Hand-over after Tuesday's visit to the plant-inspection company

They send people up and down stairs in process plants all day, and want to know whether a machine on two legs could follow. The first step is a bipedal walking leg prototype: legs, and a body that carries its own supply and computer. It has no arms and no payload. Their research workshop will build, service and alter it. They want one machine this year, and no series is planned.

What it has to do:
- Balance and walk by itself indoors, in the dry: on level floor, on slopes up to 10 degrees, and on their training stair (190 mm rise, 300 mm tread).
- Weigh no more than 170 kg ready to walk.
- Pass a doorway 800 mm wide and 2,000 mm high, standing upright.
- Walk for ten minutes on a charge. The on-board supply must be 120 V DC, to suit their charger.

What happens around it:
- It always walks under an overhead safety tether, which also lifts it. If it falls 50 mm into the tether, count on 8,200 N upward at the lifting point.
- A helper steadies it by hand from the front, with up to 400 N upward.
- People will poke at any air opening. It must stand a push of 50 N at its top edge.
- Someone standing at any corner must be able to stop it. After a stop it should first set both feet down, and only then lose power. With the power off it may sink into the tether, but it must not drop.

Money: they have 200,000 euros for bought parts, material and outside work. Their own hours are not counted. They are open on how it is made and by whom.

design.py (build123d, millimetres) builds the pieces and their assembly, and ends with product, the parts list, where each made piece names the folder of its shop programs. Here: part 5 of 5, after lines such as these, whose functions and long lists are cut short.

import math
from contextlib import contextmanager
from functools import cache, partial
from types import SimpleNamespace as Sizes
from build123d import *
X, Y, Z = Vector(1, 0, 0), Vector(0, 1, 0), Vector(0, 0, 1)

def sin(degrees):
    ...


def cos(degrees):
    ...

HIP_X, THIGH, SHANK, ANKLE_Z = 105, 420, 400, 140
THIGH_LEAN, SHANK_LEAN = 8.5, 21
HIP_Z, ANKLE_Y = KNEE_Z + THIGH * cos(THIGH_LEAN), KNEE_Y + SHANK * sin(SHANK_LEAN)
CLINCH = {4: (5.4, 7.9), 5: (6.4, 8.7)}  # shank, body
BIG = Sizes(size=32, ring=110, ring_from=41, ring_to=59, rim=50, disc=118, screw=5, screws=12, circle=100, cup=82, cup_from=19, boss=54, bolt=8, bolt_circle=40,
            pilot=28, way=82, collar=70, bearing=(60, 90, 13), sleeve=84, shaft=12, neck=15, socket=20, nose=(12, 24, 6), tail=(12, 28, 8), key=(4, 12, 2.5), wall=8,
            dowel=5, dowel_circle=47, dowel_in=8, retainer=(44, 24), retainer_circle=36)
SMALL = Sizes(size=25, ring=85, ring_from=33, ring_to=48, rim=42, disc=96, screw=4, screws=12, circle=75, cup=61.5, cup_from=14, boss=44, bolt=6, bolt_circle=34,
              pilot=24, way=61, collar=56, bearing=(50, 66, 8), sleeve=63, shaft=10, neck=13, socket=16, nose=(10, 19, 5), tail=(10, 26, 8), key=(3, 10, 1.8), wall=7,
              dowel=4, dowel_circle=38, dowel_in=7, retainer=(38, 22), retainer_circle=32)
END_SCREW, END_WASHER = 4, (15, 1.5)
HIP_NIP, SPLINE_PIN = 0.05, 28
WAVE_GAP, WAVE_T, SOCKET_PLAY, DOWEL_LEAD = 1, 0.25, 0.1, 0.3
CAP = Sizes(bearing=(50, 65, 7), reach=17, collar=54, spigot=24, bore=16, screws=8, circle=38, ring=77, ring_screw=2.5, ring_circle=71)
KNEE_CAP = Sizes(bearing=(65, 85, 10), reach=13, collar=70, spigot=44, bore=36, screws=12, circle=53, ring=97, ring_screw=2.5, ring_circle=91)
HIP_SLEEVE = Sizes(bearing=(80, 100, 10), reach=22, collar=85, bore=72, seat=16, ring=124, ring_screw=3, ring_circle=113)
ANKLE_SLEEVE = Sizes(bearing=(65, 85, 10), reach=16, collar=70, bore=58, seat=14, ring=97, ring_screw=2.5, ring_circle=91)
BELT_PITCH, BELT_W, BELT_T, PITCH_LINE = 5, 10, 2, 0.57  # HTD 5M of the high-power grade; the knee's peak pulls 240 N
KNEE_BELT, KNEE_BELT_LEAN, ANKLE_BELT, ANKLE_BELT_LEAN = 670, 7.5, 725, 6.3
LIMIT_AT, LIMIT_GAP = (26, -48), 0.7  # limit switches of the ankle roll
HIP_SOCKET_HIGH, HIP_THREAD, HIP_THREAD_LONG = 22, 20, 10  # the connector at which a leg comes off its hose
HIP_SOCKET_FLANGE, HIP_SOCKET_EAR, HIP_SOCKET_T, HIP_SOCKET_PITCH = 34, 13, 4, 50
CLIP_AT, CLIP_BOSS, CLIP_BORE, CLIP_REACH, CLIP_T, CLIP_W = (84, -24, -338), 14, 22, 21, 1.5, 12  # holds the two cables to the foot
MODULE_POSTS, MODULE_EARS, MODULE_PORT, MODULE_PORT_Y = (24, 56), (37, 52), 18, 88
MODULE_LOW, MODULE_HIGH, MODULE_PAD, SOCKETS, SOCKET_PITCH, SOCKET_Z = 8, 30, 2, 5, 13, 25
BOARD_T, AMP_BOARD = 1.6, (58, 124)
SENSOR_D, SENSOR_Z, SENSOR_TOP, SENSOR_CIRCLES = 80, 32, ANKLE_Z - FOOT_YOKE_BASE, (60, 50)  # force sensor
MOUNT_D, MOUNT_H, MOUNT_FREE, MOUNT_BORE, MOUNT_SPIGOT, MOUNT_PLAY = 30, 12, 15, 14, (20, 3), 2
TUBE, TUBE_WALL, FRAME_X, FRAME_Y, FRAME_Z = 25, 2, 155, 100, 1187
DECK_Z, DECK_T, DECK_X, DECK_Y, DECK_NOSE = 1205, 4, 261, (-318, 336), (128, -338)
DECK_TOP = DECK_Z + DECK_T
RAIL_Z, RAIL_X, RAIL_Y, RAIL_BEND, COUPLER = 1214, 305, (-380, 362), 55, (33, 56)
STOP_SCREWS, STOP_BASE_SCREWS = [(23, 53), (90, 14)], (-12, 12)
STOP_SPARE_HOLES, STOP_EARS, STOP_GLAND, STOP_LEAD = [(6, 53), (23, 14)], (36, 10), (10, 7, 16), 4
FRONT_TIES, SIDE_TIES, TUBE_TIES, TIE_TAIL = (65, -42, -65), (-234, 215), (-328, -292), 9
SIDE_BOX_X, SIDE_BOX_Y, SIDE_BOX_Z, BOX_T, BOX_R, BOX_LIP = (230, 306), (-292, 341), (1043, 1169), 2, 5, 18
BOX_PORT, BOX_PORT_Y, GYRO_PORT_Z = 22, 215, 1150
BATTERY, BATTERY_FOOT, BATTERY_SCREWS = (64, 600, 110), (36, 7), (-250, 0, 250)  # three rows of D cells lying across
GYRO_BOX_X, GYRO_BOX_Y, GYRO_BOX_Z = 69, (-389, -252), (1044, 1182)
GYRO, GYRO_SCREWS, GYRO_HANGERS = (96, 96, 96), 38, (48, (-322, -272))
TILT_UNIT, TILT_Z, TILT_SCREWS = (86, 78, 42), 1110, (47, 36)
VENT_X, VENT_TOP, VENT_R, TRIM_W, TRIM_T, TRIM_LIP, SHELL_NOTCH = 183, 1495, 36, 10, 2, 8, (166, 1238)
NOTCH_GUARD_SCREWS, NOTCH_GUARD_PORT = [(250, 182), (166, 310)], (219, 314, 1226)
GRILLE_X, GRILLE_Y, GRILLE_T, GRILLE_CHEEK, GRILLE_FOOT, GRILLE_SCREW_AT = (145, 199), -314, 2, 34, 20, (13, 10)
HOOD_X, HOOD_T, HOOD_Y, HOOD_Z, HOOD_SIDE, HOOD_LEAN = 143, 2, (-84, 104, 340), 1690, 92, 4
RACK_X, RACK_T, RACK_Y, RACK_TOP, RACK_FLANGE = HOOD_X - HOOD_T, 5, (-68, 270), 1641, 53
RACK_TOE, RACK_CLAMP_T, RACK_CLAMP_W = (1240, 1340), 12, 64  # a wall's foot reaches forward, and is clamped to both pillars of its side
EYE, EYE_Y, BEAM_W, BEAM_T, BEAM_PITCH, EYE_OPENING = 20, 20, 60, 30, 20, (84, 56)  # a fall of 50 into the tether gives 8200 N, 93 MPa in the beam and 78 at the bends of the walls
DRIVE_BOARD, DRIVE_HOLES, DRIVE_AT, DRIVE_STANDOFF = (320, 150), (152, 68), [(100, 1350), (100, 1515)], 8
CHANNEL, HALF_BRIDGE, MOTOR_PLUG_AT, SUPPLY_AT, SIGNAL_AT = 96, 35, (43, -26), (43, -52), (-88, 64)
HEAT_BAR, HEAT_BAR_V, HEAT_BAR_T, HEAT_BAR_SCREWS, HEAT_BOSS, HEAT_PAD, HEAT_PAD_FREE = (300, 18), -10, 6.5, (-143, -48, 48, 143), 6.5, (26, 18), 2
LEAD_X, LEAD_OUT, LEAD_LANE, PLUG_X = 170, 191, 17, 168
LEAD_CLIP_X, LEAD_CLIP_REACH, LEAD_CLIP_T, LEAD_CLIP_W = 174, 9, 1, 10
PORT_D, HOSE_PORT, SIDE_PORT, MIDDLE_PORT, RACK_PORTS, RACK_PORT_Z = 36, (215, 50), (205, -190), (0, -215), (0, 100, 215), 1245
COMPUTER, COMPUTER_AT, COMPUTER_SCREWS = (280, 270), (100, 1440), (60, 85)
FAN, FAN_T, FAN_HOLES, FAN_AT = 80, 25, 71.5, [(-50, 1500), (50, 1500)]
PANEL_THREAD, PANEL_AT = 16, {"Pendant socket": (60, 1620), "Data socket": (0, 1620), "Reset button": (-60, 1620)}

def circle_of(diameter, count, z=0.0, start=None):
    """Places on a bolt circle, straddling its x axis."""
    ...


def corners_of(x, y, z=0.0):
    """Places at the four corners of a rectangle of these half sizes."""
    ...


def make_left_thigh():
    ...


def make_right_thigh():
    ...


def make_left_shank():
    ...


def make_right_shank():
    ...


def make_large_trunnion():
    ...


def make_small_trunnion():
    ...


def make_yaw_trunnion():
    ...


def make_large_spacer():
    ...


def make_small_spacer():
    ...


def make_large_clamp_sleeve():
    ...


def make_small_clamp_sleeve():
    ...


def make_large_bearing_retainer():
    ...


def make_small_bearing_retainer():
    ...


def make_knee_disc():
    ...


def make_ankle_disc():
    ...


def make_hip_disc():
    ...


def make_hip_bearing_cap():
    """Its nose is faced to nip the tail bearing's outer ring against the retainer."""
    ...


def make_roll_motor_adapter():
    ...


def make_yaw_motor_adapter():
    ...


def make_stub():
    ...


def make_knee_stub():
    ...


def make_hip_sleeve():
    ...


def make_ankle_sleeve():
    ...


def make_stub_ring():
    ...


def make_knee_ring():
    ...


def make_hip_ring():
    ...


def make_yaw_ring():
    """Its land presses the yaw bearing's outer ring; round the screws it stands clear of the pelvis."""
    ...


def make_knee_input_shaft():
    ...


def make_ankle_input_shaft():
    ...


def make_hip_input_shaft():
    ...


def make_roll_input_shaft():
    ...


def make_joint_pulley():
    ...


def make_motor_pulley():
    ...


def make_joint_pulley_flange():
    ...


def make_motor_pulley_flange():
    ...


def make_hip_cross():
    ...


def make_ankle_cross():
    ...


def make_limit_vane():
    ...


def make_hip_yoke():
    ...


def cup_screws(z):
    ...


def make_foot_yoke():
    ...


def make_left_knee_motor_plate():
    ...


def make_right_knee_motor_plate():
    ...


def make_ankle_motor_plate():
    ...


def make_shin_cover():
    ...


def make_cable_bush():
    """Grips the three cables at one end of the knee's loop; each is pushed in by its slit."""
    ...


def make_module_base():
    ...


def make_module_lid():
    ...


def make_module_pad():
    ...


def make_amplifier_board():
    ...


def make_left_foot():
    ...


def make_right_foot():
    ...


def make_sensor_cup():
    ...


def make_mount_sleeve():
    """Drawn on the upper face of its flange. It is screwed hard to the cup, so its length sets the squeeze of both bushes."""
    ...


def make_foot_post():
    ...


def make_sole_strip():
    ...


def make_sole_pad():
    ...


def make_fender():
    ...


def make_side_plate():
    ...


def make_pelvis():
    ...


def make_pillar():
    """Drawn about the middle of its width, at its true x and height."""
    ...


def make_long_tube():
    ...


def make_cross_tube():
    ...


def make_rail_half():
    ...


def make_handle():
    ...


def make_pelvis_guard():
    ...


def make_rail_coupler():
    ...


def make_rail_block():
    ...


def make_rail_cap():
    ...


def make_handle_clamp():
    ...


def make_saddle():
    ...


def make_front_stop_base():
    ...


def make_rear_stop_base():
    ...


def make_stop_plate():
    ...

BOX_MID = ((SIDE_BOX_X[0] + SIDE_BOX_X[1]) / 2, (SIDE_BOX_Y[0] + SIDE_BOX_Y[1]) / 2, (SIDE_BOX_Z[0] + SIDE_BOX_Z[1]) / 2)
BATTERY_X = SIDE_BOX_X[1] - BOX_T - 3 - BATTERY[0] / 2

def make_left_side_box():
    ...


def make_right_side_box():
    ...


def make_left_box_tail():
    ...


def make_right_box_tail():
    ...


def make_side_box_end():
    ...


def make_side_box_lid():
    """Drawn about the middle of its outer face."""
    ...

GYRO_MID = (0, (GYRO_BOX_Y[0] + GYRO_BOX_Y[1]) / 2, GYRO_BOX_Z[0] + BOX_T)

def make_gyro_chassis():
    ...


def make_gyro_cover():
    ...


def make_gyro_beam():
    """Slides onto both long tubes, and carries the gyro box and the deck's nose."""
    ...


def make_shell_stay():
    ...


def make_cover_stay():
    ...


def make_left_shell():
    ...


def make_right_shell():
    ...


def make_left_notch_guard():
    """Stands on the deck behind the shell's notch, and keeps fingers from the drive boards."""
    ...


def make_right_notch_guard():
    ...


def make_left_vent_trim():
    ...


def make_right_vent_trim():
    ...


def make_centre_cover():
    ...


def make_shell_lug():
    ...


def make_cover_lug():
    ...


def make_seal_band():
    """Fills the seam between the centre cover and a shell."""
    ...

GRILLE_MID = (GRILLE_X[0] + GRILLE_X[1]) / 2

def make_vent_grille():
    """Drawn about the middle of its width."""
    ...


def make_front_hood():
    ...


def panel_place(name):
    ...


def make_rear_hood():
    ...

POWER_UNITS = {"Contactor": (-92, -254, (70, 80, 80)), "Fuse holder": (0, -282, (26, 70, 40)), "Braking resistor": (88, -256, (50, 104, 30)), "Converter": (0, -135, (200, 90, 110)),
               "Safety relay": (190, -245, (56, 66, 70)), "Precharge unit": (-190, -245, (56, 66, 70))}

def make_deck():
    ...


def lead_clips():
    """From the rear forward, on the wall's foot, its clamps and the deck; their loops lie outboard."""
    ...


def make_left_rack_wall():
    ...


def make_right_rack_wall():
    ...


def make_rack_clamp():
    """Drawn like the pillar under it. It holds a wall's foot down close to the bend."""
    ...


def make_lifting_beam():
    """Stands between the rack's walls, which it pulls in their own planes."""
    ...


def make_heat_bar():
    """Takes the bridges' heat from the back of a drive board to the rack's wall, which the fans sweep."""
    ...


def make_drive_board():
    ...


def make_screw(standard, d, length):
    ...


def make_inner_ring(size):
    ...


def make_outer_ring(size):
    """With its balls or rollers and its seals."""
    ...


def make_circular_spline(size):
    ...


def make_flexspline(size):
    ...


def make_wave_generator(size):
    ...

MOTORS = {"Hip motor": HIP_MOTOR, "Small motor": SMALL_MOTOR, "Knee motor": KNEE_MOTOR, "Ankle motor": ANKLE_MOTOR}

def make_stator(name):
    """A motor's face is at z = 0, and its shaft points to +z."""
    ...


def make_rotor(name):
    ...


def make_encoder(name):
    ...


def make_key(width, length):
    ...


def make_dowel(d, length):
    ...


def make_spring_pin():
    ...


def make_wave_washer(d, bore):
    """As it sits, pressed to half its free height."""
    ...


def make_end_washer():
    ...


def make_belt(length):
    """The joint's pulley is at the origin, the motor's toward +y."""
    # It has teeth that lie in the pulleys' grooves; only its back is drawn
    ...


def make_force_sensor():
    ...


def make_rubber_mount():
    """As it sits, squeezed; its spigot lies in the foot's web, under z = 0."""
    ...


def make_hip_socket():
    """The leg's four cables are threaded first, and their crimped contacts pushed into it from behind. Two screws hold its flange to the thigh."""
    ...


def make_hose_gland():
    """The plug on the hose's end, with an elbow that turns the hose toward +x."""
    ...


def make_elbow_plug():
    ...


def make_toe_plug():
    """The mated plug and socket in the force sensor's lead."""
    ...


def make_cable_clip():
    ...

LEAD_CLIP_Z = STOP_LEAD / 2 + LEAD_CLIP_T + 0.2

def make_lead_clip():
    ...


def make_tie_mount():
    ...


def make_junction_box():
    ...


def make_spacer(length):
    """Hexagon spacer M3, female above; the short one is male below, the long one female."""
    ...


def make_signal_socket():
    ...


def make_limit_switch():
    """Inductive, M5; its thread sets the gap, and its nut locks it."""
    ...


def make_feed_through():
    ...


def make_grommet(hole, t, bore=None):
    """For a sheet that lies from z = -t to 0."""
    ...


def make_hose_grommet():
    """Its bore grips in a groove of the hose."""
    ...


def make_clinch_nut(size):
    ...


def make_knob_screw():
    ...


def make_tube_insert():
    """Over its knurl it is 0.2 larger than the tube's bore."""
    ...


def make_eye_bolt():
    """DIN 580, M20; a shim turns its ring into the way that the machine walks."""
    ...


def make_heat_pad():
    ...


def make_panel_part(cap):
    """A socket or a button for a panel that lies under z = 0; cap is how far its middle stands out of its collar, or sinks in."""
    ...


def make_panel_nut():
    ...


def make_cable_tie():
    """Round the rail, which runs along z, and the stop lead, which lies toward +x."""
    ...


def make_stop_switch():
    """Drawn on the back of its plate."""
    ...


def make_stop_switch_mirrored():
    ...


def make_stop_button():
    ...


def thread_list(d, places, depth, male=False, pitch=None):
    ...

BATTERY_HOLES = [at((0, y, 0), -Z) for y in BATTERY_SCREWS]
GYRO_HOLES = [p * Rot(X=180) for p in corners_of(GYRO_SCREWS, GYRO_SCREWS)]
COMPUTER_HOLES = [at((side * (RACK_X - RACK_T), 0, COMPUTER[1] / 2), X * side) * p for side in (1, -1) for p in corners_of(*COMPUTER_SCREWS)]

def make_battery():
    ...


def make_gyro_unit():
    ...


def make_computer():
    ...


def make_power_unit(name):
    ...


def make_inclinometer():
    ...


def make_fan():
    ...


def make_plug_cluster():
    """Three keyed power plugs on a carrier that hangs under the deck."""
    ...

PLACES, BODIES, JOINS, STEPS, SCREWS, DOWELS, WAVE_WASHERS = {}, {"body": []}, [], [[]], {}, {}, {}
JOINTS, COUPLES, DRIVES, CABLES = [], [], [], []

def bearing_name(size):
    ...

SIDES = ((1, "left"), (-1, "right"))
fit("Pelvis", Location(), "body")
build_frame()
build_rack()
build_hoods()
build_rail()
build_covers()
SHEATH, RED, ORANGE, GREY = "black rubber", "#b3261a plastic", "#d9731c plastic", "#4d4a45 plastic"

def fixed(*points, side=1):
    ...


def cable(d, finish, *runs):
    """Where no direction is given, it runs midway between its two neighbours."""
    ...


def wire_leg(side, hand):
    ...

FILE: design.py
def wire_body():
    top = {name: (x, y, DECK_TOP + size[2]) for name, (x, y, size) in POWER_UNITS.items()}
    over = lambda name, dx, dy, way: (top[name][0] + dx, top[name][1] + dy, top[name][2], Z * way)
    pack, front, rear = BATTERY_X - BATTERY[0] / 2, BOX_MID[1] - BOX_PORT_Y, BOX_MID[1] + BOX_PORT_Y
    face, cage, floor = RACK_X + DRIVE_STANDOFF + BOARD_T, COMPUTER_AT[0] - COMPUTER[0] / 2, COMPUTER_AT[1] - COMPUTER[1] / 2
    cable(7, RED, fixed((pack, front, BOX_MID[2], -X), (200, front, BOX_MID[2], -X), (130, -172, 1110, -X)))
    cable(7, RED, fixed((86, -172, 1150, (-1, -0.3, 0.3)), (30, -200, 1166), (0, MIDDLE_PORT[1] - 7, DECK_TOP, Z), (0, -229, 1262), (0, -262, 1290), over("Fuse holder", 0, -16, -1)))
    cable(7, SHEATH, fixed((pack, rear, BOX_MID[2], -X), (190, rear, BOX_MID[2], -X), (0, rear + 20, 1130), (-190, rear, BOX_MID[2], -X), (-pack, rear, BOX_MID[2], -X)))
    cable(7, SHEATH, fixed((-pack, front, BOX_MID[2], X), (-215, front - 2, BOX_MID[2]), (-192, -230, 1108, -Y)))
    cable(7, RED, fixed((-186, -230, 1146, Y), (-200, -198, 1176), (-205, -190, DECK_TOP, Z), (-180, -200, 1305), (-130, -232, 1322), over("Contactor", -20, 0, -1)))
    cable(7, RED, fixed(over("Fuse holder", 0, 10, 1), (-14, -266, 1305), (-48, -256, 1322), over("Contactor", 20, 0, -1)))
    cable(5, ORANGE, fixed(over("Fuse holder", 6, 18, 1), (20, -235, 1325), (36, -190, 1348), over("Converter", 40, -20, -1)))
    cable(5, SHEATH, fixed(over("Contactor", -20, 8, 1), (-108, -214, 1335), (-80, -180, 1348), over("Converter", -60, -20, -1)))  # its minus
    cable(4, SHEATH, fixed(over("Converter", 80, -20, 1), (100, -170, 1345), (160, -215, 1325), over("Safety relay", -20, 14, -1)))  # 24 V
    cable(5, GREY, fixed(over("Safety relay", -20, 2, 1), (150, -222, 1336), (40, -222, 1362), (-70, -230, 1340), over("Contactor", 0, 20, -1)))  # coil and mirror contact
    cable(4, GREY, fixed(over("Safety relay", -20, -10, 1), (152, -222, 1350), (0, -215, 1378), (-152, -222, 1350), over("Precharge unit", 16, -10, -1)))
    cable(6, ORANGE, fixed(over("Precharge unit", 16, 12, 1), (-156, -224, 1318), (-124, -228, 1322), over("Contactor", -26, 20, -1)))  # across both poles
    for name, side in (("Safety relay", 1), ("Precharge unit", -1)):
        cable(5, GREY, fixed(over(name, -6 * side, 14, 1)), fixed((172, -200, 1340), (112, -120, 1378), (100, cage, 1330, (0, 1, -0.6)), side=side))
    behind = lambda name: (*(panel_place(name) * Pos(Z=-24)).position, -Y)
    for k, name in enumerate(("Pendant socket", "Reset button")):  # inside the rack, under the computer
        x, inside = PANEL_AT[name][0], RACK_X - 12 - 5 * k
        cable(4, SHEATH, fixed(behind(name), (x + 20, 272 - 8 * k, 1570), (110, 272 - 8 * k, 1340), (inside, 220, floor - 17, -Y), (inside, -60, floor - 17, -Y),
                               (inside + 14, -150, 1312), (198, -208 - 6 * k, 1322), over("Safety relay", 20, 2 - 10 * k, -1)))
    cable(6, GREY, fixed(behind("Data socket"), (0, 250, 1616), (0, 212, floor + COMPUTER[1], -Z)))
    cable(5, ORANGE, fixed(over("Contactor", 8, -10, 1), (-40, -266, 1330), (55, -262, 1305), over("Braking resistor", 0, 0, -1)))
    cable(8, ORANGE, fixed(over("Converter", 0, 18, 1), (0, -100, 1354), (0, -66, 1348), (0, cage, 1318, (0, 1, -0.6))))
    cable(11, SHEATH, fixed((88, -186, 1142, (-0.8, -0.2, -1)), (58, -190, 1082), (84, -192, 1036), (122, -192, 1031), (146, -190, 1060), (120, -183, 1096, (-1, 0.2, 0.7))))
    cable(7, GREY, fixed((0, GYRO_MID[1] + GYRO[1] / 2, 1130, (0, 1, 0.9)), (0, GYRO_BOX_Y[1], GYRO_PORT_Z, (0, 1, 0.6)), (-6, -220, 1186), (-6, -211, 1235, Z), (-30, -208, 1330), (-60, -130, 1385), (-60, cage, 1318, (0, 1, -0.8))))
    cable(6, SHEATH, fixed((GYRO_BOX_X + TILT_UNIT[2] / 2, GYRO_MID[1] + TILT_UNIT[0] / 2, TILT_Z, Y), (78, -244, 1142), (30, -218, 1176), (6, -211, 1235, Z),
                           (30, -208, 1330), (60, -130, 1385), (60, cage, 1318, (0, 1, -0.8))))
    clipped = [(*(p * Pos(LEAD_CLIP_REACH, dy, LEAD_CLIP_Z)).position, -Y) for p in lead_clips() for dy in ((RACK_CLAMP_W / 2, -RACK_CLAMP_W / 2) if abs(p.position.Y) == FRAME_Y else (0,))]
    for side, _ in SIDES:
        body = partial(fixed, side=side)
        for k, (y, z) in enumerate(DRIVE_AT):
            plug, high, edge = y + side * SUPPLY_AT[0], z + SUPPLY_AT[1], z - DRIVE_BOARD[1] / 2 - 8
            cable(8, ORANGE, fixed(over("Contactor", 4 * side, 10, 1)), body((110, -150, z + 50), (158, -88, edge + 20), (160, -36, edge, Y), (162, plug - 60, edge, Y), (LEAD_OUT - 2, plug - 12, edge + 8),
                                                                            (PLUG_X, plug, high, -X), (face, plug, high, -X)))
            header, lane, port = y + side * SIGNAL_AT[0], y + side * (MOTOR_PLUG_AT[0] + LEAD_LANE - 2 * CHANNEL), RACK_PORTS[1 - side]
            cable(6, GREY, body((face, header, z + SIGNAL_AT[1], X), (182, (header + lane) / 2, z + 42), (LEAD_X + 8 * k, lane, z - 10, -Z), (LEAD_X + 8 * k, lane, 1290, -Z),
                                (RACK_X, port, RACK_PORT_Z + 9, -X), (84, port, floor, Z)))
        for x, colour in ((FAN_AT[1][0] - 2, RED), (FAN_AT[1][0] + 2, SHEATH)):
            cable(2, colour, body((x, HOOD_Y[2] - HOOD_T - FAN_T, FAN_AT[1][1], -Y), (x, cage + COMPUTER[0], 1440, -Y)))
        cable(STOP_LEAD, SHEATH, body((226, 348, 1256, -Y), (223, 336, 1241), (*NOTCH_GUARD_PORT, -Y), *clipped, (182, -196, 1250), (188, -196, 1312)),
              fixed(*[(0, -190, 1392), (170, -200, 1345)] * (side < 0), over("Safety relay", 8 + 4 * side, 14, -1)))
    # The right front button is wired to the left one, along the rail.
    under = RAIL_Z - (TUBE + STOP_LEAD) / 2
    link = [(240, -332, 1246), (226, -336, 1214), (FRAME_X, -346, 1202.5), (100, -351, 1198), (FRONT_TIES[0], RAIL_Y[0], under), (-FRONT_TIES[1], RAIL_Y[0], under), (COUPLER[1] / 2 - 4, RAIL_Y[0], under - 5)]
    cable(STOP_LEAD, SHEATH, fixed(*link), fixed(*link[::-1], side=-1))
    cable(STOP_LEAD, SHEATH, fixed((264, -324, 1256, Y), (278, -296, 1230), (292, -266, 1198), (RAIL_X, SIDE_TIES[0], under, Y), (280, -200, 1190), (224, -188, 1184), (205, -190, DECK_TOP, Z), (204, -198, 1300), over("Safety relay", 20, 14, -1)))


for leg in SIDES:
    wire_leg(*leg)
wire_body()


def leg_pose(hand, y, lift, roll, yaw=0):
    """Joint values that put the ankle y behind the hip and the level sole lift above the floor."""
    drop = (HIP_Z - ANKLE_Z - lift) / cos(roll)
    knee = math.degrees(math.acos((y * y + drop * drop - THIGH**2 - SHANK**2) / (2 * THIGH * SHANK)))
    hip = math.degrees(math.atan2(SHANK * sin(knee), THIGH + SHANK * cos(knee)) - math.atan2(y, drop))
    values = {"hip yaw": yaw, "hip roll": roll, "hip pitch": hip - THIGH_LEAN, "knee": knee - THIGH_LEAN - SHANK_LEAN, "ankle pitch": knee - hip - SHANK_LEAN, "ankle roll": -roll}
    return {f"{hand} {axis}": round(value, 1) for axis, value in values.items()}


GAIT = [((60, 70, 5), (90, 2, -3)), ((-70, 50, 3), (140, 2, -2)), ((-110, 4, 0), (165, 4, 0)), ((-40, 4, -3), (130, 70, 4)), ((30, 4, -4), (20, 95, 5)), ((100, 4, -2), (-80, 50, 3)), ((165, 4, 0), (-110, 4, 0)),
        ((120, 90, 5), (-40, 4, -3)), ((-90, 260, 9, 10), (30, 4, -4, 4)), ((-230, 190, 8, 20), (70, 4, -3, 8)), ((-40, 140, 7, 6), (ANKLE_Y, 2, -3, 2)), ((ANKLE_Y, 0, 0), (ANKLE_Y, 0, 0))]
SHOW = [{"move": {**leg_pose("left", *left), **leg_pose("right", *right)}, "seconds": 0.5} for left, right in GAIT]


# ================================================================ the list of pieces
AL, HARD, SHEET, CAST = "aluminium 6061-T6", "aluminium 7075-T6", "aluminium 5052-H32", "aluminium A356"
BRIGHT, LEG, DARK, BLACK = "aluminium", "#4b443c paint", "#3a342e anodised aluminium", "black anodised aluminium"
# The castings go out to be solution treated and aged (T6) before they are machined. The knee holds even as cast: its threads strip at 32 kN, and its screws are set to 18.
MADE = {
    (CAST, LEG): ["Left thigh", "Right thigh", "Left shank", "Right shank"],
    (HARD, DARK): ["Hip yoke", "Foot yoke", "Hip cross", "Ankle cross", "Sensor cup"],
    (HARD, BRIGHT): ["Large trunnion", "Small trunnion", "Yaw trunnion", "Stub", "Knee stub", "Joint pulley", "Motor pulley"],
    (HARD, BLACK): ["Hip sleeve", "Ankle sleeve"],
    (AL, BRIGHT): ["Large spacer", "Small spacer", "Large clamp sleeve", "Small clamp sleeve", "Knee disc", "Ankle disc", "Hip disc", "Hip bearing cap", "Roll motor adapter", "Yaw motor adapter",
                   "Knee ring", "Yaw ring", "Joint pulley flange", "Motor pulley flange", "Left knee motor plate", "Right knee motor plate", "Ankle motor plate", "Left foot",
                   "Right foot", "Foot post", "Fender", "Long tube", "Cross tube", "Rail coupler", "Rail block", "Rail cap", "Handle clamp", "Saddle", "Front stop base", "Rear stop base", "Stop plate", "Gyro beam",
                   "Cover lug", "Shell lug", "Rail half", "Handle", "Pelvis guard", "Deck", "Lifting beam", "Rack clamp", "Heat bar", "Side plate"],
    (AL, DARK): ["Pelvis", "Pillar", "Ankle ring", "Stub ring", "Hip ring"],
    ("alloy steel 42CrMo4", "steel"): ["Knee input shaft", "Ankle input shaft", "Hip input shaft", "Roll input shaft"],
    (SHEET, BRIGHT): ["Module base", "Module lid", "Left side box", "Right side box", "Left box tail", "Right box tail", "Side box end", "Side box lid", "Gyro chassis", "Gyro cover", "Left rack wall", "Right rack wall", "Shell stay", "Cover stay"],
    (SHEET, LEG): ["Shin cover", "Front hood", "Rear hood"],
    (SHEET, "black paint"): ["Vent grille"],
    ("steel DC01", "zinc steel"): ["Limit vane", "Large bearing retainer", "Small bearing retainer"],
    ("free-cutting steel 11SMnPb30", "zinc steel"): ["Mount sleeve"],
    ("ABS", "#cfcdc4 paint"): ["Left shell", "Right shell"],
    ("PA12", "#cfcdc4 paint"): ["Left vent trim", "Right vent trim"],
    ("PA12", "black plastic"): ["Left notch guard", "Right notch guard"],
    ("ABS", "#4a3d32 paint"): ["Centre cover"],
    ("rubber CR", "#0b1428 plastic"): ["Module pad"],
    ("rubber NR", "black rubber"): ["Sole strip", "Seal band", "Cable bush"],
    ("rubber NR", "#6b5a38 plastic"): ["Sole pad"],
    ("FR4", "black plastic"): ["Amplifier board"],
    ("FR4", "green plastic"): ["Drive board"],
}
SAME_SHAPE = {"Ankle ring": "Knee ring"}
PIECES = {name: {"folder": SAME_SHAPE.get(name, name).lower().replace(" ", "_"), "material": material, "finish": finish} for (material, finish), names in MADE.items() for name in names}


def bought(name, what, finish=None, material=None, grams=None, threads=None):
    PIECES[name] = {"bought": what, **{k: v for k, v in dict(finish=finish, material=material, grams=grams, threads=threads).items() if v}}


for name, (standard, d, length) in SCREWS.items():
    bought(name, f"{standard} {'' if standard == 'TAPPING' else 'M'}{d}x{length}", "blackened steel" if standard in ("ISO4762", "ISO4026") else "zinc steel")
for name, (d, length) in DOWELS.items():
    bought(name, f"ISO2338 {d}x{length}")
bought("Spring pin", f"slotted spring pin {BIG.dowel} x {SPLINE_PIN}, heavy duty, to ISO 8752", "blackened steel", "spring steel")
for name, (d, bore) in WAVE_WASHERS.items():
    bought(name, f"wave washer for bearing preload {d:g} x {bore:g} x {WAVE_T}, free height {2 * WAVE_GAP}, 30 N at {WAVE_GAP}", "steel", "spring steel")
for size in (BIG.nose, BIG.tail, SMALL.nose, SMALL.tail):
    for part in ("inner", "outer"):
        bought(f"Bearing {bearing_name(size)} {part}", f"BEARING {bearing_name(size)}")
for size, kind, grams in ((BIG.bearing, "crossed roller", 300), (SMALL.bearing, "crossed roller", 80), (CAP.bearing, "ball", 52), (KNEE_CAP.bearing, "ball", 125), (HIP_SLEEVE.bearing, "ball", 150)):
    for part, share in (("inner", 0.35), ("outer", 0.65)):
        bought(f"Bearing {bearing_name(size)} {part}", f"sealed {kind} bearing {bearing_name(size)}, {size[0]} x {size[1]} x {size[2]}", "steel", "bearing steel 100Cr6", round(grams * share))
for g, masses in ((BIG, (520, 130, 270)), (SMALL, (270, 65, 125))):
    for part, grams in zip(("Circular spline", "Flexspline", "Wave generator"), masses):
        bought(f"{part} {g.size}", f"strain wave reducer, cup set size {g.size}", "steel", "alloy steel 42CrMo4", grams)
    bought(f"Key {g.key[0]}x{g.key[1]}", f"parallel key DIN 6885 A {g.key[0]} x {g.key[0]} x {g.key[1]}", "steel", "steel C45")
for name, m in MOTORS.items():
    what = f"DC servo motor 120 V {m.watts} W with absolute multi-turn encoder, 4096 counts x 4096 turns, and keyed socket"
    bought(f"{name} stator", what, "#17110f paint", "mild steel S235", round(0.6 * m.grams), thread_list(m.screw, circle_of(m.circle, 4), 12))
    bought(f"{name} rotor", what, "steel", "steel C45", round(0.33 * m.grams), thread_list(END_SCREW, [Pos(Z=m.collar + m.shaft)], 12))
    bought(f"{name} encoder", what, "#2a211d paint", AL, round(0.07 * m.grams))
for length in (KNEE_BELT, ANKLE_BELT):
    bought(f"Belt {length}", f"toothed belt HTD {length}-5M, high-power grade with glass cord, cut {BELT_W} wide, working pull 420 N", "black rubber", "rubber CR", round(length * 0.04))
for length, ends, lower in ((MODULE_LOW, "male and female", thread_list(3, [Location()], 6, True)), (MODULE_HIGH, "female at both ends", thread_list(3, [Rot(X=180)], 6))):
    bought(f"Spacer M3x{length}", f"hexagon spacer M3 x {length}, {ends}", "steel", "brass C360", None, lower + thread_list(3, [Pos(Z=length)], 6))
for size in CLINCH:
    bought(f"Clinch nut M{size}", f"CLINCH M{size}")
for hole, t in ((BOX_PORT, BOX_T), (PORT_D, RACK_T), (PORT_D, DECK_T)):
    bought(f"Grommet {hole}x{t}", f"open rubber grommet for a hole of {hole} in sheet {t}", "black rubber", "rubber CR")
bought("Hose grommet", "rubber grommet for corrugated conduit 21, for a hole of 36 in sheet 4", "black rubber", "rubber CR")
bought("Limit switch", "inductive proximity switch M5, 12 V, range 1.5", "blackened steel", "stainless steel 304", 3, thread_list(5, [Location()], ANKLE_SLEEVE.reach - LIMIT_GAP, True))
bought("Feed-through", f"feed-through {MODULE_PORT}, potted on its cable, with a keyed socket of 19 poles facing out", "black plastic", "PA6", 5)
bought("End washer", "wide washer 4.5 x 15 x 1.5", "steel", "mild steel S235")
bought("Force sensor", "six-axis force sensor 5000 N 250 N m, with through holes for its upper screws", "steel", HARD, 750, thread_list(6, cup_screws(SENSOR_Z), 12))
bought("Rubber mount", f"flanged rubber bush {MOUNT_D} x {MOUNT_BORE} for a hole of {MOUNT_SPIGOT[0]}, 80 Shore A, 400 N/mm, free height {MOUNT_FREE}, 1200 N at {MOUNT_H}", "black rubber", "rubber NR", 10)
bought("Hip socket", f"keyed circular socket M20 x 1 in a metal shell, with a flange for two M5 at {HIP_SOCKET_PITCH}, 6 crimp contacts of 20 A 250 V and 20 of 2 A", "#8a8274 anodised aluminium", AL, 45,
       thread_list(HIP_THREAD, [Pos(Z=HIP_SOCKET_HIGH)], HIP_THREAD_LONG, pitch=1))
bought("Hose gland", "keyed circular plug with coupling screw M20 x 1, 6 contacts of 20 A 250 V and 20 of 2 A, and an elbow for corrugated conduit 21", "#4a453c plastic", "PA6", 35,
       thread_list(HIP_THREAD, [Pos(Z=HIP_SOCKET_HIGH)], HIP_THREAD_LONG - 1, True, 1))
bought("Toe plug", "keyed in-line plug and socket, 19 poles", "#c4481a plastic", "PA6", 10)
bought("Cable clip", f"cable P-clip {CLIP_BORE} for M4", "zinc steel", "steel DC01", 9)
bought("Lead clip", f"cable P-clip {STOP_LEAD} for M4", "black plastic", "PA6", 1)
bought("Tie mount", "self-adhesive mount 19 x 19 for cable ties", "#e6dfb8 plastic", "PA6", 1)
bought("Cable tie", "cable tie 3.6 x 140", "#e6dfb8 plastic", "PA6", 1)
PIECES["Cable tie"]["flexible"] = True
bought("Elbow plug", "elbow plug, 19 poles, keyed, on an M8 foot", "#8a8274 plastic", "zinc", 70, thread_list(8, [Location()], 9, True))
bought("Junction box", "junction box with keyed sockets for a motor of 10 A 250 V, its encoder and two sensors", BRIGHT, "aluminium A380", 80)
bought("Signal socket", "miniature four-pole socket with its plug, knurled to press in", "gold", "brass C360", 3)
bought("Knob screw", "knurled knob screw M6 x 15", "black plastic", "mild steel S235", 14, thread_list(6, [Pos(Z=15)], 15, True))
bought("Tube insert", "threaded tube insert M8 for tube 25 x 2", "zinc steel", "mild steel S235", 25, thread_list(8, [Location()], 20))
bought("Eye bolt", "lifting eye bolt DIN 580 M20, 1200 kg", "zinc steel", "mild steel S235", 450, thread_list(EYE, [Location()], 30, True))
bought("Heat pad", f"self-adhesive insulating gap pad {HEAT_PAD[0]} x {HEAT_PAD[1]}, {HEAT_PAD_FREE} thick and pressed to {DRIVE_STANDOFF - HEAT_BAR_T}, 5 W/m K, 5 kV", "#8a8f96 plastic", "silicone", 3)
for name, what in (("Pendant socket", "keyed panel socket M16 x 1, 8 poles, 24 V 2 A, for the stop and reset pendant"), ("Reset button", "panel push button M16 x 1, 24 V 1 A"),
                   ("Data socket", "keyed panel socket M16 x 1, 5 poles, screened, 5 V, for the RS-422 line to the operator's console")):
    bought(name, what, "black plastic", "PA6", 15, thread_list(PANEL_THREAD, [Location()], 24, True, 1))
bought("Panel nut", "panel nut M16 x 1", "steel", "brass C360", 3, thread_list(PANEL_THREAD, [Pos(Z=3)], 3, pitch=1))
for name, hand in (("Stop switch", 1), ("Mirrored stop switch", -1)):
    bought(name, "emergency stop switch in a box, two contacts of 24 V 3 A", "black plastic", "PC", 140, thread_list(3, [Pos(hand * x, y) for x, y in STOP_SCREWS], 8))
bought("Stop button", "emergency stop switch in a box, two contacts of 24 V 3 A", "#e07818 plastic", "PC", 5)
bought("Battery", "nickel-cadmium battery pack 60 V 5 Ah, 50 D cells, with fuse 50 A and thermal cut-out", "#2d4a35 plastic", "ABS", 8300, thread_list(6, BATTERY_HOLES, 10))
bought("Gyro unit", "inertial unit, three rate gyros and three accelerometers, 12 V 8 W", BLACK, AL, 1800, thread_list(5, GYRO_HOLES, 10))
bought("Inclinometer", "two-axis inclinometer 12 V", "#2f5c94 paint", AL, 450)
bought("Computer", "VME card cage with processor, isolated serial card, absolute encoder card with backup cell, 24-channel PWM card, digital I/O and A/D cards, 5 V 90 W", BRIGHT, AL, 11000, thread_list(5, COMPUTER_HOLES, 10))
bought("Contactor", "two-pole DC contactor 200 V 80 A, coil 24 V with diode, mirror contact, shrouded terminals", "black plastic", "PBT-GF30 V0", 700)
bought("Safety relay", "two-channel safety relay 24 V with monitored manual reset, contactor feedback, instant contacts and contacts delayed 1.5 s, 3 A", "#d8b21c plastic", "PC", 250)
bought("Precharge unit", "precharge unit 200 V DC: two-pole relay, 47 ohm 50 W, bus-ready contact and isolated battery voltage output, coil 24 V", "black plastic", "PBT-GF30 V0", 250)
bought("Fuse holder", "finger-safe fuse holder with fuse 250 V DC 40 A", "black plastic", "PBT-GF30 V0", 120)
bought("Braking resistor", "braking chopper with resistor 155 V 10 ohm 200 W", "gold", AL, 400)
bought("Converter", "isolated DC/DC converter 90-160 V to 5, 12 and 24 V, 250 W, with input fuse", BRIGHT, AL, 2200)
bought("Fan", "fan 80 x 25, 12 V 2 W, with M4 inserts", "black plastic", "PBT-GF30", 90, thread_list(4, [p * Rot(X=180) for p in corners_of(FAN_HOLES / 2, FAN_HOLES / 2)], FAN_T))
bought("Plug cluster", "three keyed power plugs 600 V 45 A on a carrier", "#8c3a1c plastic", "PA6", 90)


def copies(name, shape):
    return [place * shape for place in PLACES[name]]


if __name__ == "__main__":
    assembly = Compound(children=[
        *copies("Pelvis", make_pelvis()),  # Pelvis
        *copies("Pillar", make_pillar()),  # Pillar
        *copies("Yaw trunnion", make_yaw_trunnion()),  # Yaw trunnion
        *copies("Bearing RB6013 inner", make_inner_ring(BIG.bearing)),  # Bearing RB6013 inner
        *copies("Bearing RB6013 outer", make_outer_ring(BIG.bearing)),  # Bearing RB6013 outer
        *copies("Yaw ring", make_yaw_ring()),  # Yaw ring
        *copies("Large spacer", make_large_spacer()),  # Large spacer
        *copies("Hip yoke", make_hip_yoke()),  # Hip yoke
        *copies("Hip cross", make_hip_cross()),  # Hip cross
        *copies("Large trunnion", make_large_trunnion()),  # Large trunnion
        *copies("Large clamp sleeve", make_large_clamp_sleeve()),  # Large clamp sleeve
        *copies("Flexspline 32", make_flexspline(BIG.size)),  # Flexspline 32
        *copies("Circular spline 32", make_circular_spline(BIG.size)),  # Circular spline 32
        *copies("Hip motor stator", make_stator("Hip motor")),  # Hip motor stator
        *copies("Hip motor rotor", make_rotor("Hip motor")),  # Hip motor rotor
        *copies("Hip motor encoder", make_encoder("Hip motor")),  # Hip motor encoder
        *copies("Key 4x12", make_key(4, 12)),  # Key 4x12
        *copies("Roll motor adapter", make_roll_motor_adapter()),  # Roll motor adapter
        *copies("Wave generator 32", make_wave_generator(BIG.size)),  # Wave generator 32
        *copies("End washer", make_end_washer()),  # End washer
        *copies("Stub", make_stub()),  # Stub
        *copies("Bearing 6810 inner", make_inner_ring(CAP.bearing)),  # Bearing 6810 inner
        *copies("Bearing 6810 outer", make_outer_ring(CAP.bearing)),  # Bearing 6810 outer
        *copies("Stub ring", make_stub_ring()),  # Stub ring
        *copies("Left thigh", make_left_thigh()),  # Left thigh
        *copies("Hip sleeve", make_hip_sleeve()),  # Hip sleeve
        *copies("Bearing 6816 inner", make_inner_ring(HIP_SLEEVE.bearing)),  # Bearing 6816 inner
        *copies("Bearing 6816 outer", make_outer_ring(HIP_SLEEVE.bearing)),  # Bearing 6816 outer
        *copies("Hip ring", make_hip_ring()),  # Hip ring
        *copies("Hip input shaft", make_hip_input_shaft()),  # Hip input shaft
        *copies("Hip disc", make_hip_disc()),  # Hip disc
        *copies("Bearing 6001 inner", make_inner_ring(BIG.tail)),  # Bearing 6001 inner
        *copies("Bearing 6001 outer", make_outer_ring(BIG.tail)),  # Bearing 6001 outer
        *copies("Hip bearing cap", make_hip_bearing_cap()),  # Hip bearing cap
        *copies("Left shank", make_left_shank()),  # Left shank
        *copies("Knee stub", make_knee_stub()),  # Knee stub
        *copies("Bearing 6813 inner", make_inner_ring(KNEE_CAP.bearing)),  # Bearing 6813 inner
        *copies("Bearing 6813 outer", make_outer_ring(KNEE_CAP.bearing)),  # Bearing 6813 outer

        *copies("Knee ring", make_knee_ring()),  # Knee ring
        *copies("Bearing 6901 inner", make_inner_ring(BIG.nose)),  # Bearing 6901 inner
        *copies("Bearing 6901 outer", make_outer_ring(BIG.nose)),  # Bearing 6901 outer
        *copies("Knee input shaft", make_knee_input_shaft()),  # Knee input shaft
        *copies("Knee disc", make_knee_disc()),  # Knee disc
        *copies("Large bearing retainer", make_large_bearing_retainer()),  # Large bearing retainer
        *copies("Key 3x10", make_key(3, 10)),  # Key 3x10
        *copies("Knee motor stator", make_stator("Knee motor")),  # Knee motor stator
        *copies("Knee motor rotor", make_rotor("Knee motor")),  # Knee motor rotor
        *copies("Knee motor encoder", make_encoder("Knee motor")),  # Knee motor encoder
        *copies("Left knee motor plate", make_left_knee_motor_plate()),  # Left knee motor plate
        *copies("Joint pulley", make_joint_pulley()),  # Joint pulley
        *copies("Motor pulley", make_motor_pulley()),  # Motor pulley
        *copies("Belt 670", make_belt(KNEE_BELT)),  # Belt 670
        *copies("Joint pulley flange", make_joint_pulley_flange()),  # Joint pulley flange
        *copies("Motor pulley flange", make_motor_pulley_flange()),  # Motor pulley flange
        *copies("Ankle cross", make_ankle_cross()),  # Ankle cross
        *copies("Small spacer", make_small_spacer()),  # Small spacer
        *copies("Bearing RA5008 inner", make_inner_ring(SMALL.bearing)),  # Bearing RA5008 inner
        *copies("Bearing RA5008 outer", make_outer_ring(SMALL.bearing)),  # Bearing RA5008 outer
        *copies("Small trunnion", make_small_trunnion()),  # Small trunnion
        *copies("Small clamp sleeve", make_small_clamp_sleeve()),  # Small clamp sleeve
        *copies("Flexspline 25", make_flexspline(SMALL.size)),  # Flexspline 25
        *copies("Circular spline 25", make_circular_spline(SMALL.size)),  # Circular spline 25
        *copies("Bearing 6800 inner", make_inner_ring(SMALL.nose)),  # Bearing 6800 inner
        *copies("Bearing 6800 outer", make_outer_ring(SMALL.nose)),  # Bearing 6800 outer
        *copies("Ankle input shaft", make_ankle_input_shaft()),  # Ankle input shaft
        *copies("Wave generator 25", make_wave_generator(SMALL.size)),  # Wave generator 25
        *copies("Ankle disc", make_ankle_disc()),  # Ankle disc
        *copies("Small bearing retainer", make_small_bearing_retainer()),  # Small bearing retainer
        *copies("Bearing 6000 inner", make_inner_ring(SMALL.tail)),  # Bearing 6000 inner
        *copies("Bearing 6000 outer", make_outer_ring(SMALL.tail)),  # Bearing 6000 outer
        *copies("Ankle motor stator", make_stator("Ankle motor")),  # Ankle motor stator
        *copies("Ankle motor rotor", make_rotor("Ankle motor")),  # Ankle motor rotor
        *copies("Ankle motor encoder", make_encoder("Ankle motor")),  # Ankle motor encoder
        *copies("Ankle motor plate", make_ankle_motor_plate()),  # Ankle motor plate
        *copies("Belt 725", make_belt(ANKLE_BELT)),  # Belt 725
        *copies("Limit vane", make_limit_vane()),  # Limit vane
        *copies("Left foot", make_left_foot()),  # Left foot
        *copies("Sole strip", make_sole_strip()),  # Sole strip
        *copies("Sole pad", make_sole_pad()),  # Sole pad
        *copies("Rubber mount", make_rubber_mount()),  # Rubber mount
        *copies("Mount sleeve", make_mount_sleeve()),  # Mount sleeve
        *copies("Foot post", make_foot_post()),  # Foot post
        *copies("Elbow plug", make_elbow_plug()),  # Elbow plug
        *copies("Junction box", make_junction_box()),  # Junction box
        *copies("Fender", make_fender()),  # Fender
        *copies("Sensor cup", make_sensor_cup()),  # Sensor cup
        *copies("Force sensor", make_force_sensor()),  # Force sensor
        *copies("Foot yoke", make_foot_yoke()),  # Foot yoke
        *copies("Ankle sleeve", make_ankle_sleeve()),  # Ankle sleeve
        *copies("Ankle ring", make_knee_ring()),  # Ankle ring
        *copies("Small motor stator", make_stator("Small motor")),  # Small motor stator
        *copies("Small motor rotor", make_rotor("Small motor")),  # Small motor rotor
        *copies("Small motor encoder", make_encoder("Small motor")),  # Small motor encoder
        *copies("Roll input shaft", make_roll_input_shaft()),  # Roll input shaft
        *copies("Limit switch", make_limit_switch()),  # Limit switch
        *copies("Shin cover", make_shin_cover()),  # Shin cover
        *copies("Feed-through", make_feed_through()),  # Feed-through
        *copies("Module lid", make_module_lid()),  # Module lid
        *copies("Signal socket", make_signal_socket()),  # Signal socket
        *copies("Spacer M3x30", make_spacer(30)),  # Spacer M3x30
        *copies("Module pad", make_module_pad()),  # Module pad
        *copies("Amplifier board", make_amplifier_board()),  # Amplifier board
        *copies("Spacer M3x8", make_spacer(8)),  # Spacer M3x8
        *copies("Module base", make_module_base()),  # Module base
        *copies("Cable bush", make_cable_bush()),  # Cable bush
        *copies("Hose gland", make_hose_gland()),  # Hose gland
        *copies("Yaw motor adapter", make_yaw_motor_adapter()),  # Yaw motor adapter
        *copies("Right thigh", make_right_thigh()),  # Right thigh
        *copies("Right shank", make_right_shank()),  # Right shank
        *copies("Right knee motor plate", make_right_knee_motor_plate()),  # Right knee motor plate
        *copies("Right foot", make_right_foot()),  # Right foot
        *copies("Long tube", make_long_tube()),  # Long tube
        *copies("Cross tube", make_cross_tube()),  # Cross tube
        *copies("Left side box", make_left_side_box()),  # Left side box
        *copies("Left box tail", make_left_box_tail()),  # Left box tail
        *copies("Side box end", make_side_box_end()),  # Side box end
        *copies("Clinch nut M5", make_clinch_nut(5)),  # Clinch nut M5
        *copies("Battery", make_battery()),  # Battery
        *copies("Side box lid", make_side_box_lid()),  # Side box lid
        *copies("Grommet 22x2", make_grommet(22, 2)),  # Grommet 22x2
        *copies("Saddle", make_saddle()),  # Saddle
        *copies("Right side box", make_right_side_box()),  # Right side box
        *copies("Right box tail", make_right_box_tail()),  # Right box tail
        *copies("Deck", make_deck()),  # Deck
        *copies("Grommet 36x4", make_grommet(36, 4)),  # Grommet 36x4
        *copies("Hose grommet", make_hose_grommet()),  # Hose grommet
        *copies("Pelvis guard", make_pelvis_guard()),  # Pelvis guard
        *copies("Tube insert", make_tube_insert()),  # Tube insert
        *copies("Gyro beam", make_gyro_beam()),  # Gyro beam
        *copies("Gyro chassis", make_gyro_chassis()),  # Gyro chassis
        *copies("Gyro unit", make_gyro_unit()),  # Gyro unit
        *copies("Gyro cover", make_gyro_cover()),  # Gyro cover
        *copies("Inclinometer", make_inclinometer()),  # Inclinometer
        *copies("Plug cluster", make_plug_cluster()),  # Plug cluster
        *copies("Contactor", make_power_unit("Contactor")),  # Contactor
        *copies("Fuse holder", make_power_unit("Fuse holder")),  # Fuse holder
        *copies("Braking resistor", make_power_unit("Braking resistor")),  # Braking resistor
        *copies("Converter", make_power_unit("Converter")),  # Converter
        *copies("Left rack wall", make_left_rack_wall()),  # Left rack wall
        *copies("Clinch nut M4", make_clinch_nut(4)),  # Clinch nut M4
        *copies("Grommet 36x5", make_grommet(36, 5)),  # Grommet 36x5
        *copies("Right rack wall", make_right_rack_wall()),  # Right rack wall
        *copies("Computer", make_computer()),  # Computer
        *copies("Lifting beam", make_lifting_beam()),  # Lifting beam
        *copies("Eye bolt", make_eye_bolt()),  # Eye bolt
        *copies("Rack clamp", make_rack_clamp()),  # Rack clamp
        *copies("Heat bar", make_heat_bar()),  # Heat bar
        *copies("Heat pad", make_heat_pad()),  # Heat pad
        *copies("Shell stay", make_shell_stay()),  # Shell stay
        *copies("Cover stay", make_cover_stay()),  # Cover stay
        *copies("Left notch guard", make_left_notch_guard()),  # Left notch guard
        *copies("Right notch guard", make_right_notch_guard()),  # Right notch guard
        *copies("Side plate", make_side_plate()),  # Side plate
        *copies("Toe plug", make_toe_plug()),  # Toe plug
        *copies("Hip socket", make_hip_socket()),  # Hip socket
        *copies("Cable clip", make_cable_clip()),  # Cable clip
        *copies("Lead clip", make_lead_clip()),  # Lead clip
        *copies("Tie mount", make_tie_mount()),  # Tie mount
        *copies("Cable tie", make_cable_tie()),  # Cable tie
        *copies("Panel nut", make_panel_nut()),  # Panel nut
        *copies("Safety relay", make_power_unit("Safety relay")),  # Safety relay
        *copies("Precharge unit", make_power_unit("Precharge unit")),  # Precharge unit
        *copies("Pendant socket", make_panel_part(-6)),  # Pendant socket
        *copies("Data socket", make_panel_part(-6)),  # Data socket
        *copies("Reset button", make_panel_part(2)),  # Reset button
        *copies("Dowel 5x32", make_dowel(*DOWELS["Dowel 5x32"])),  # Dowel 5x32
        *copies("Spring pin", make_spring_pin()),  # Spring pin
        *copies("Dowel 4x26", make_dowel(*DOWELS["Dowel 4x26"])),  # Dowel 4x26
        *copies("Dowel 4x35", make_dowel(*DOWELS["Dowel 4x35"])),  # Dowel 4x35
        *copies("Wave washer 24", make_wave_washer(*WAVE_WASHERS["Wave washer 24"])),  # Wave washer 24
        *copies("Wave washer 19", make_wave_washer(*WAVE_WASHERS["Wave washer 19"])),  # Wave washer 19
        *copies("Wave washer 17", make_wave_washer(*WAVE_WASHERS["Wave washer 17"])),  # Wave washer 17
        *copies("Wave washer 15", make_wave_washer(*WAVE_WASHERS["Wave washer 15"])),  # Wave washer 15
        *copies("Drive board", make_drive_board()),  # Drive board
        *copies("Vent grille", make_vent_grille()),  # Vent grille
        *copies("Rear hood", make_rear_hood()),  # Rear hood
        *copies("Fan", make_fan()),  # Fan
        *copies("Front hood", make_front_hood()),  # Front hood
        *copies("Rail block", make_rail_block()),  # Rail block
        *copies("Rail half", make_rail_half()),  # Rail half
        *copies("Rail cap", make_rail_cap()),  # Rail cap
        *copies("Knob screw", make_knob_screw()),  # Knob screw
        *copies("Rail coupler", make_rail_coupler()),  # Rail coupler
        *copies("Handle", make_handle()),  # Handle
        *copies("Handle clamp", make_handle_clamp()),  # Handle clamp
        *copies("Front stop base", make_front_stop_base()),  # Front stop base
        *copies("Stop plate", make_stop_plate()),  # Stop plate
        *copies("Stop switch", make_stop_switch()),  # Stop switch
        *copies("Stop button", make_stop_button()),  # Stop button
        *copies("Rear stop base", make_rear_stop_base()),  # Rear stop base
        *copies("Mirrored stop switch", make_stop_switch_mirrored()),  # Mirrored stop switch
        *copies("Centre cover", make_centre_cover()),  # Centre cover
        *copies("Cover lug", make_cover_lug()),  # Cover lug
        *copies("Seal band", make_seal_band()),  # Seal band
        *copies("Left shell", make_left_shell()),  # Left shell
        *copies("Shell lug", make_shell_lug()),  # Shell lug
        *copies("Left vent trim", make_left_vent_trim()),  # Left vent trim
        *copies("Right shell", make_right_shell()),  # Right shell
        *copies("Right vent trim", make_right_vent_trim()),  # Right vent trim
        *copies("Button screw M4x10", make_screw(*SCREWS["Button screw M4x10"])),  # Button screw M4x10
        *copies("Button screw M4x12", make_screw(*SCREWS["Button screw M4x12"])),  # Button screw M4x12
        *copies("Button screw M4x8", make_screw(*SCREWS["Button screw M4x8"])),  # Button screw M4x8
        *copies("Button screw M5x10", make_screw(*SCREWS["Button screw M5x10"])),  # Button screw M5x10
        *copies("Button screw M5x12", make_screw(*SCREWS["Button screw M5x12"])),  # Button screw M5x12
        *copies("Button screw M6x10", make_screw(*SCREWS["Button screw M6x10"])),  # Button screw M6x10
        *copies("Button screw M6x12", make_screw(*SCREWS["Button screw M6x12"])),  # Button screw M6x12
        *copies("Cap screw M2.5x6", make_screw(*SCREWS["Cap screw M2.5x6"])),  # Cap screw M2.5x6
        *copies("Cap screw M2.5x8", make_screw(*SCREWS["Cap screw M2.5x8"])),  # Cap screw M2.5x8
        *copies("Cap screw M3x10", make_screw(*SCREWS["Cap screw M3x10"])),  # Cap screw M3x10
        *copies("Cap screw M3x12", make_screw(*SCREWS["Cap screw M3x12"])),  # Cap screw M3x12
        *copies("Cap screw M3x6", make_screw(*SCREWS["Cap screw M3x6"])),  # Cap screw M3x6
        *copies("Cap screw M3x8", make_screw(*SCREWS["Cap screw M3x8"])),  # Cap screw M3x8
        *copies("Cap screw M4x10", make_screw(*SCREWS["Cap screw M4x10"])),  # Cap screw M4x10
        *copies("Cap screw M4x12", make_screw(*SCREWS["Cap screw M4x12"])),  # Cap screw M4x12
        *copies("Cap screw M4x16", make_screw(*SCREWS["Cap screw M4x16"])),  # Cap screw M4x16
        *copies("Cap screw M4x20", make_screw(*SCREWS["Cap screw M4x20"])),  # Cap screw M4x20
        *copies("Cap screw M4x25", make_screw(*SCREWS["Cap screw M4x25"])),  # Cap screw M4x25
        *copies("Cap screw M4x8", make_screw(*SCREWS["Cap screw M4x8"])),  # Cap screw M4x8
        *copies("Cap screw M5x12", make_screw(*SCREWS["Cap screw M5x12"])),  # Cap screw M5x12
        *copies("Cap screw M5x16", make_screw(*SCREWS["Cap screw M5x16"])),  # Cap screw M5x16
        *copies("Cap screw M5x20", make_screw(*SCREWS["Cap screw M5x20"])),  # Cap screw M5x20
        *copies("Cap screw M5x25", make_screw(*SCREWS["Cap screw M5x25"])),  # Cap screw M5x25
        *copies("Cap screw M5x30", make_screw(*SCREWS["Cap screw M5x30"])),  # Cap screw M5x30
        *copies("Cap screw M5x35", make_screw(*SCREWS["Cap screw M5x35"])),  # Cap screw M5x35
        *copies("Cap screw M6x20", make_screw(*SCREWS["Cap screw M6x20"])),  # Cap screw M6x20
        *copies("Cap screw M6x30", make_screw(*SCREWS["Cap screw M6x30"])),  # Cap screw M6x30
        *copies("Cap screw M6x40", make_screw(*SCREWS["Cap screw M6x40"])),  # Cap screw M6x40
        *copies("Cap screw M8x20", make_screw(*SCREWS["Cap screw M8x20"])),  # Cap screw M8x20
        *copies("Cap screw M8x35", make_screw(*SCREWS["Cap screw M8x35"])),  # Cap screw M8x35
        *copies("Cap screw M8x40", make_screw(*SCREWS["Cap screw M8x40"])),  # Cap screw M8x40
        *copies("Cap screw M8x50", make_screw(*SCREWS["Cap screw M8x50"])),  # Cap screw M8x50
        *copies("Countersunk screw M3x10", make_screw(*SCREWS["Countersunk screw M3x10"])),  # Countersunk screw M3x10
        *copies("Countersunk screw M3x6", make_screw(*SCREWS["Countersunk screw M3x6"])),  # Countersunk screw M3x6
        *copies("Countersunk screw M3x8", make_screw(*SCREWS["Countersunk screw M3x8"])),  # Countersunk screw M3x8
        *copies("Countersunk screw M4x16", make_screw(*SCREWS["Countersunk screw M4x16"])),  # Countersunk screw M4x16
        *copies("Set screw M4x4", make_screw(*SCREWS["Set screw M4x4"])),  # Set screw M4x4
        *copies("Set screw M5x6", make_screw(*SCREWS["Set screw M5x6"])),  # Set screw M5x6
        *copies("Set screw M6x5", make_screw(*SCREWS["Set screw M6x5"])),  # Set screw M6x5
        *copies("Set screw M6x8", make_screw(*SCREWS["Set screw M6x8"])),  # Set screw M6x8
        *copies("Tapping screw 2.9x6.5", make_screw(*SCREWS["Tapping screw 2.9x6.5"])),  # Tapping screw 2.9x6.5
    ])

    product = {
        "name": "Honda E6 walking machine",
        "yearly": 1,
        "pieces": PIECES,
        "bodies": BODIES,
        "joins": JOINS,
        "joints": sorted(JOINTS, key=lambda joint: "yaw" not in joint["name"]),
        "couples": COUPLES,
        "drives": DRIVES,
        "balances": True,
        "cables": CABLES,
        "order": STEPS[0],
        "show": SHOW,
        "spec": {"grams": 155000, "volts": 120, "size": [None, None, 1712],
                 "loads": [{"on": "Eye bolt-1", "newtons": 8200, "way": [0, 0, 1]}, {"on": "Handle-1", "newtons": 400, "way": [0, 0, 1]},  # a fall of 50 into the tether; a helper's hand
                           {"on": "Vent grille-1", "newtons": 50, "way": [0, 1, 0], "at": [GRILLE_MID, GRILLE_Y, VENT_TOP]}]},  # a finger
    }
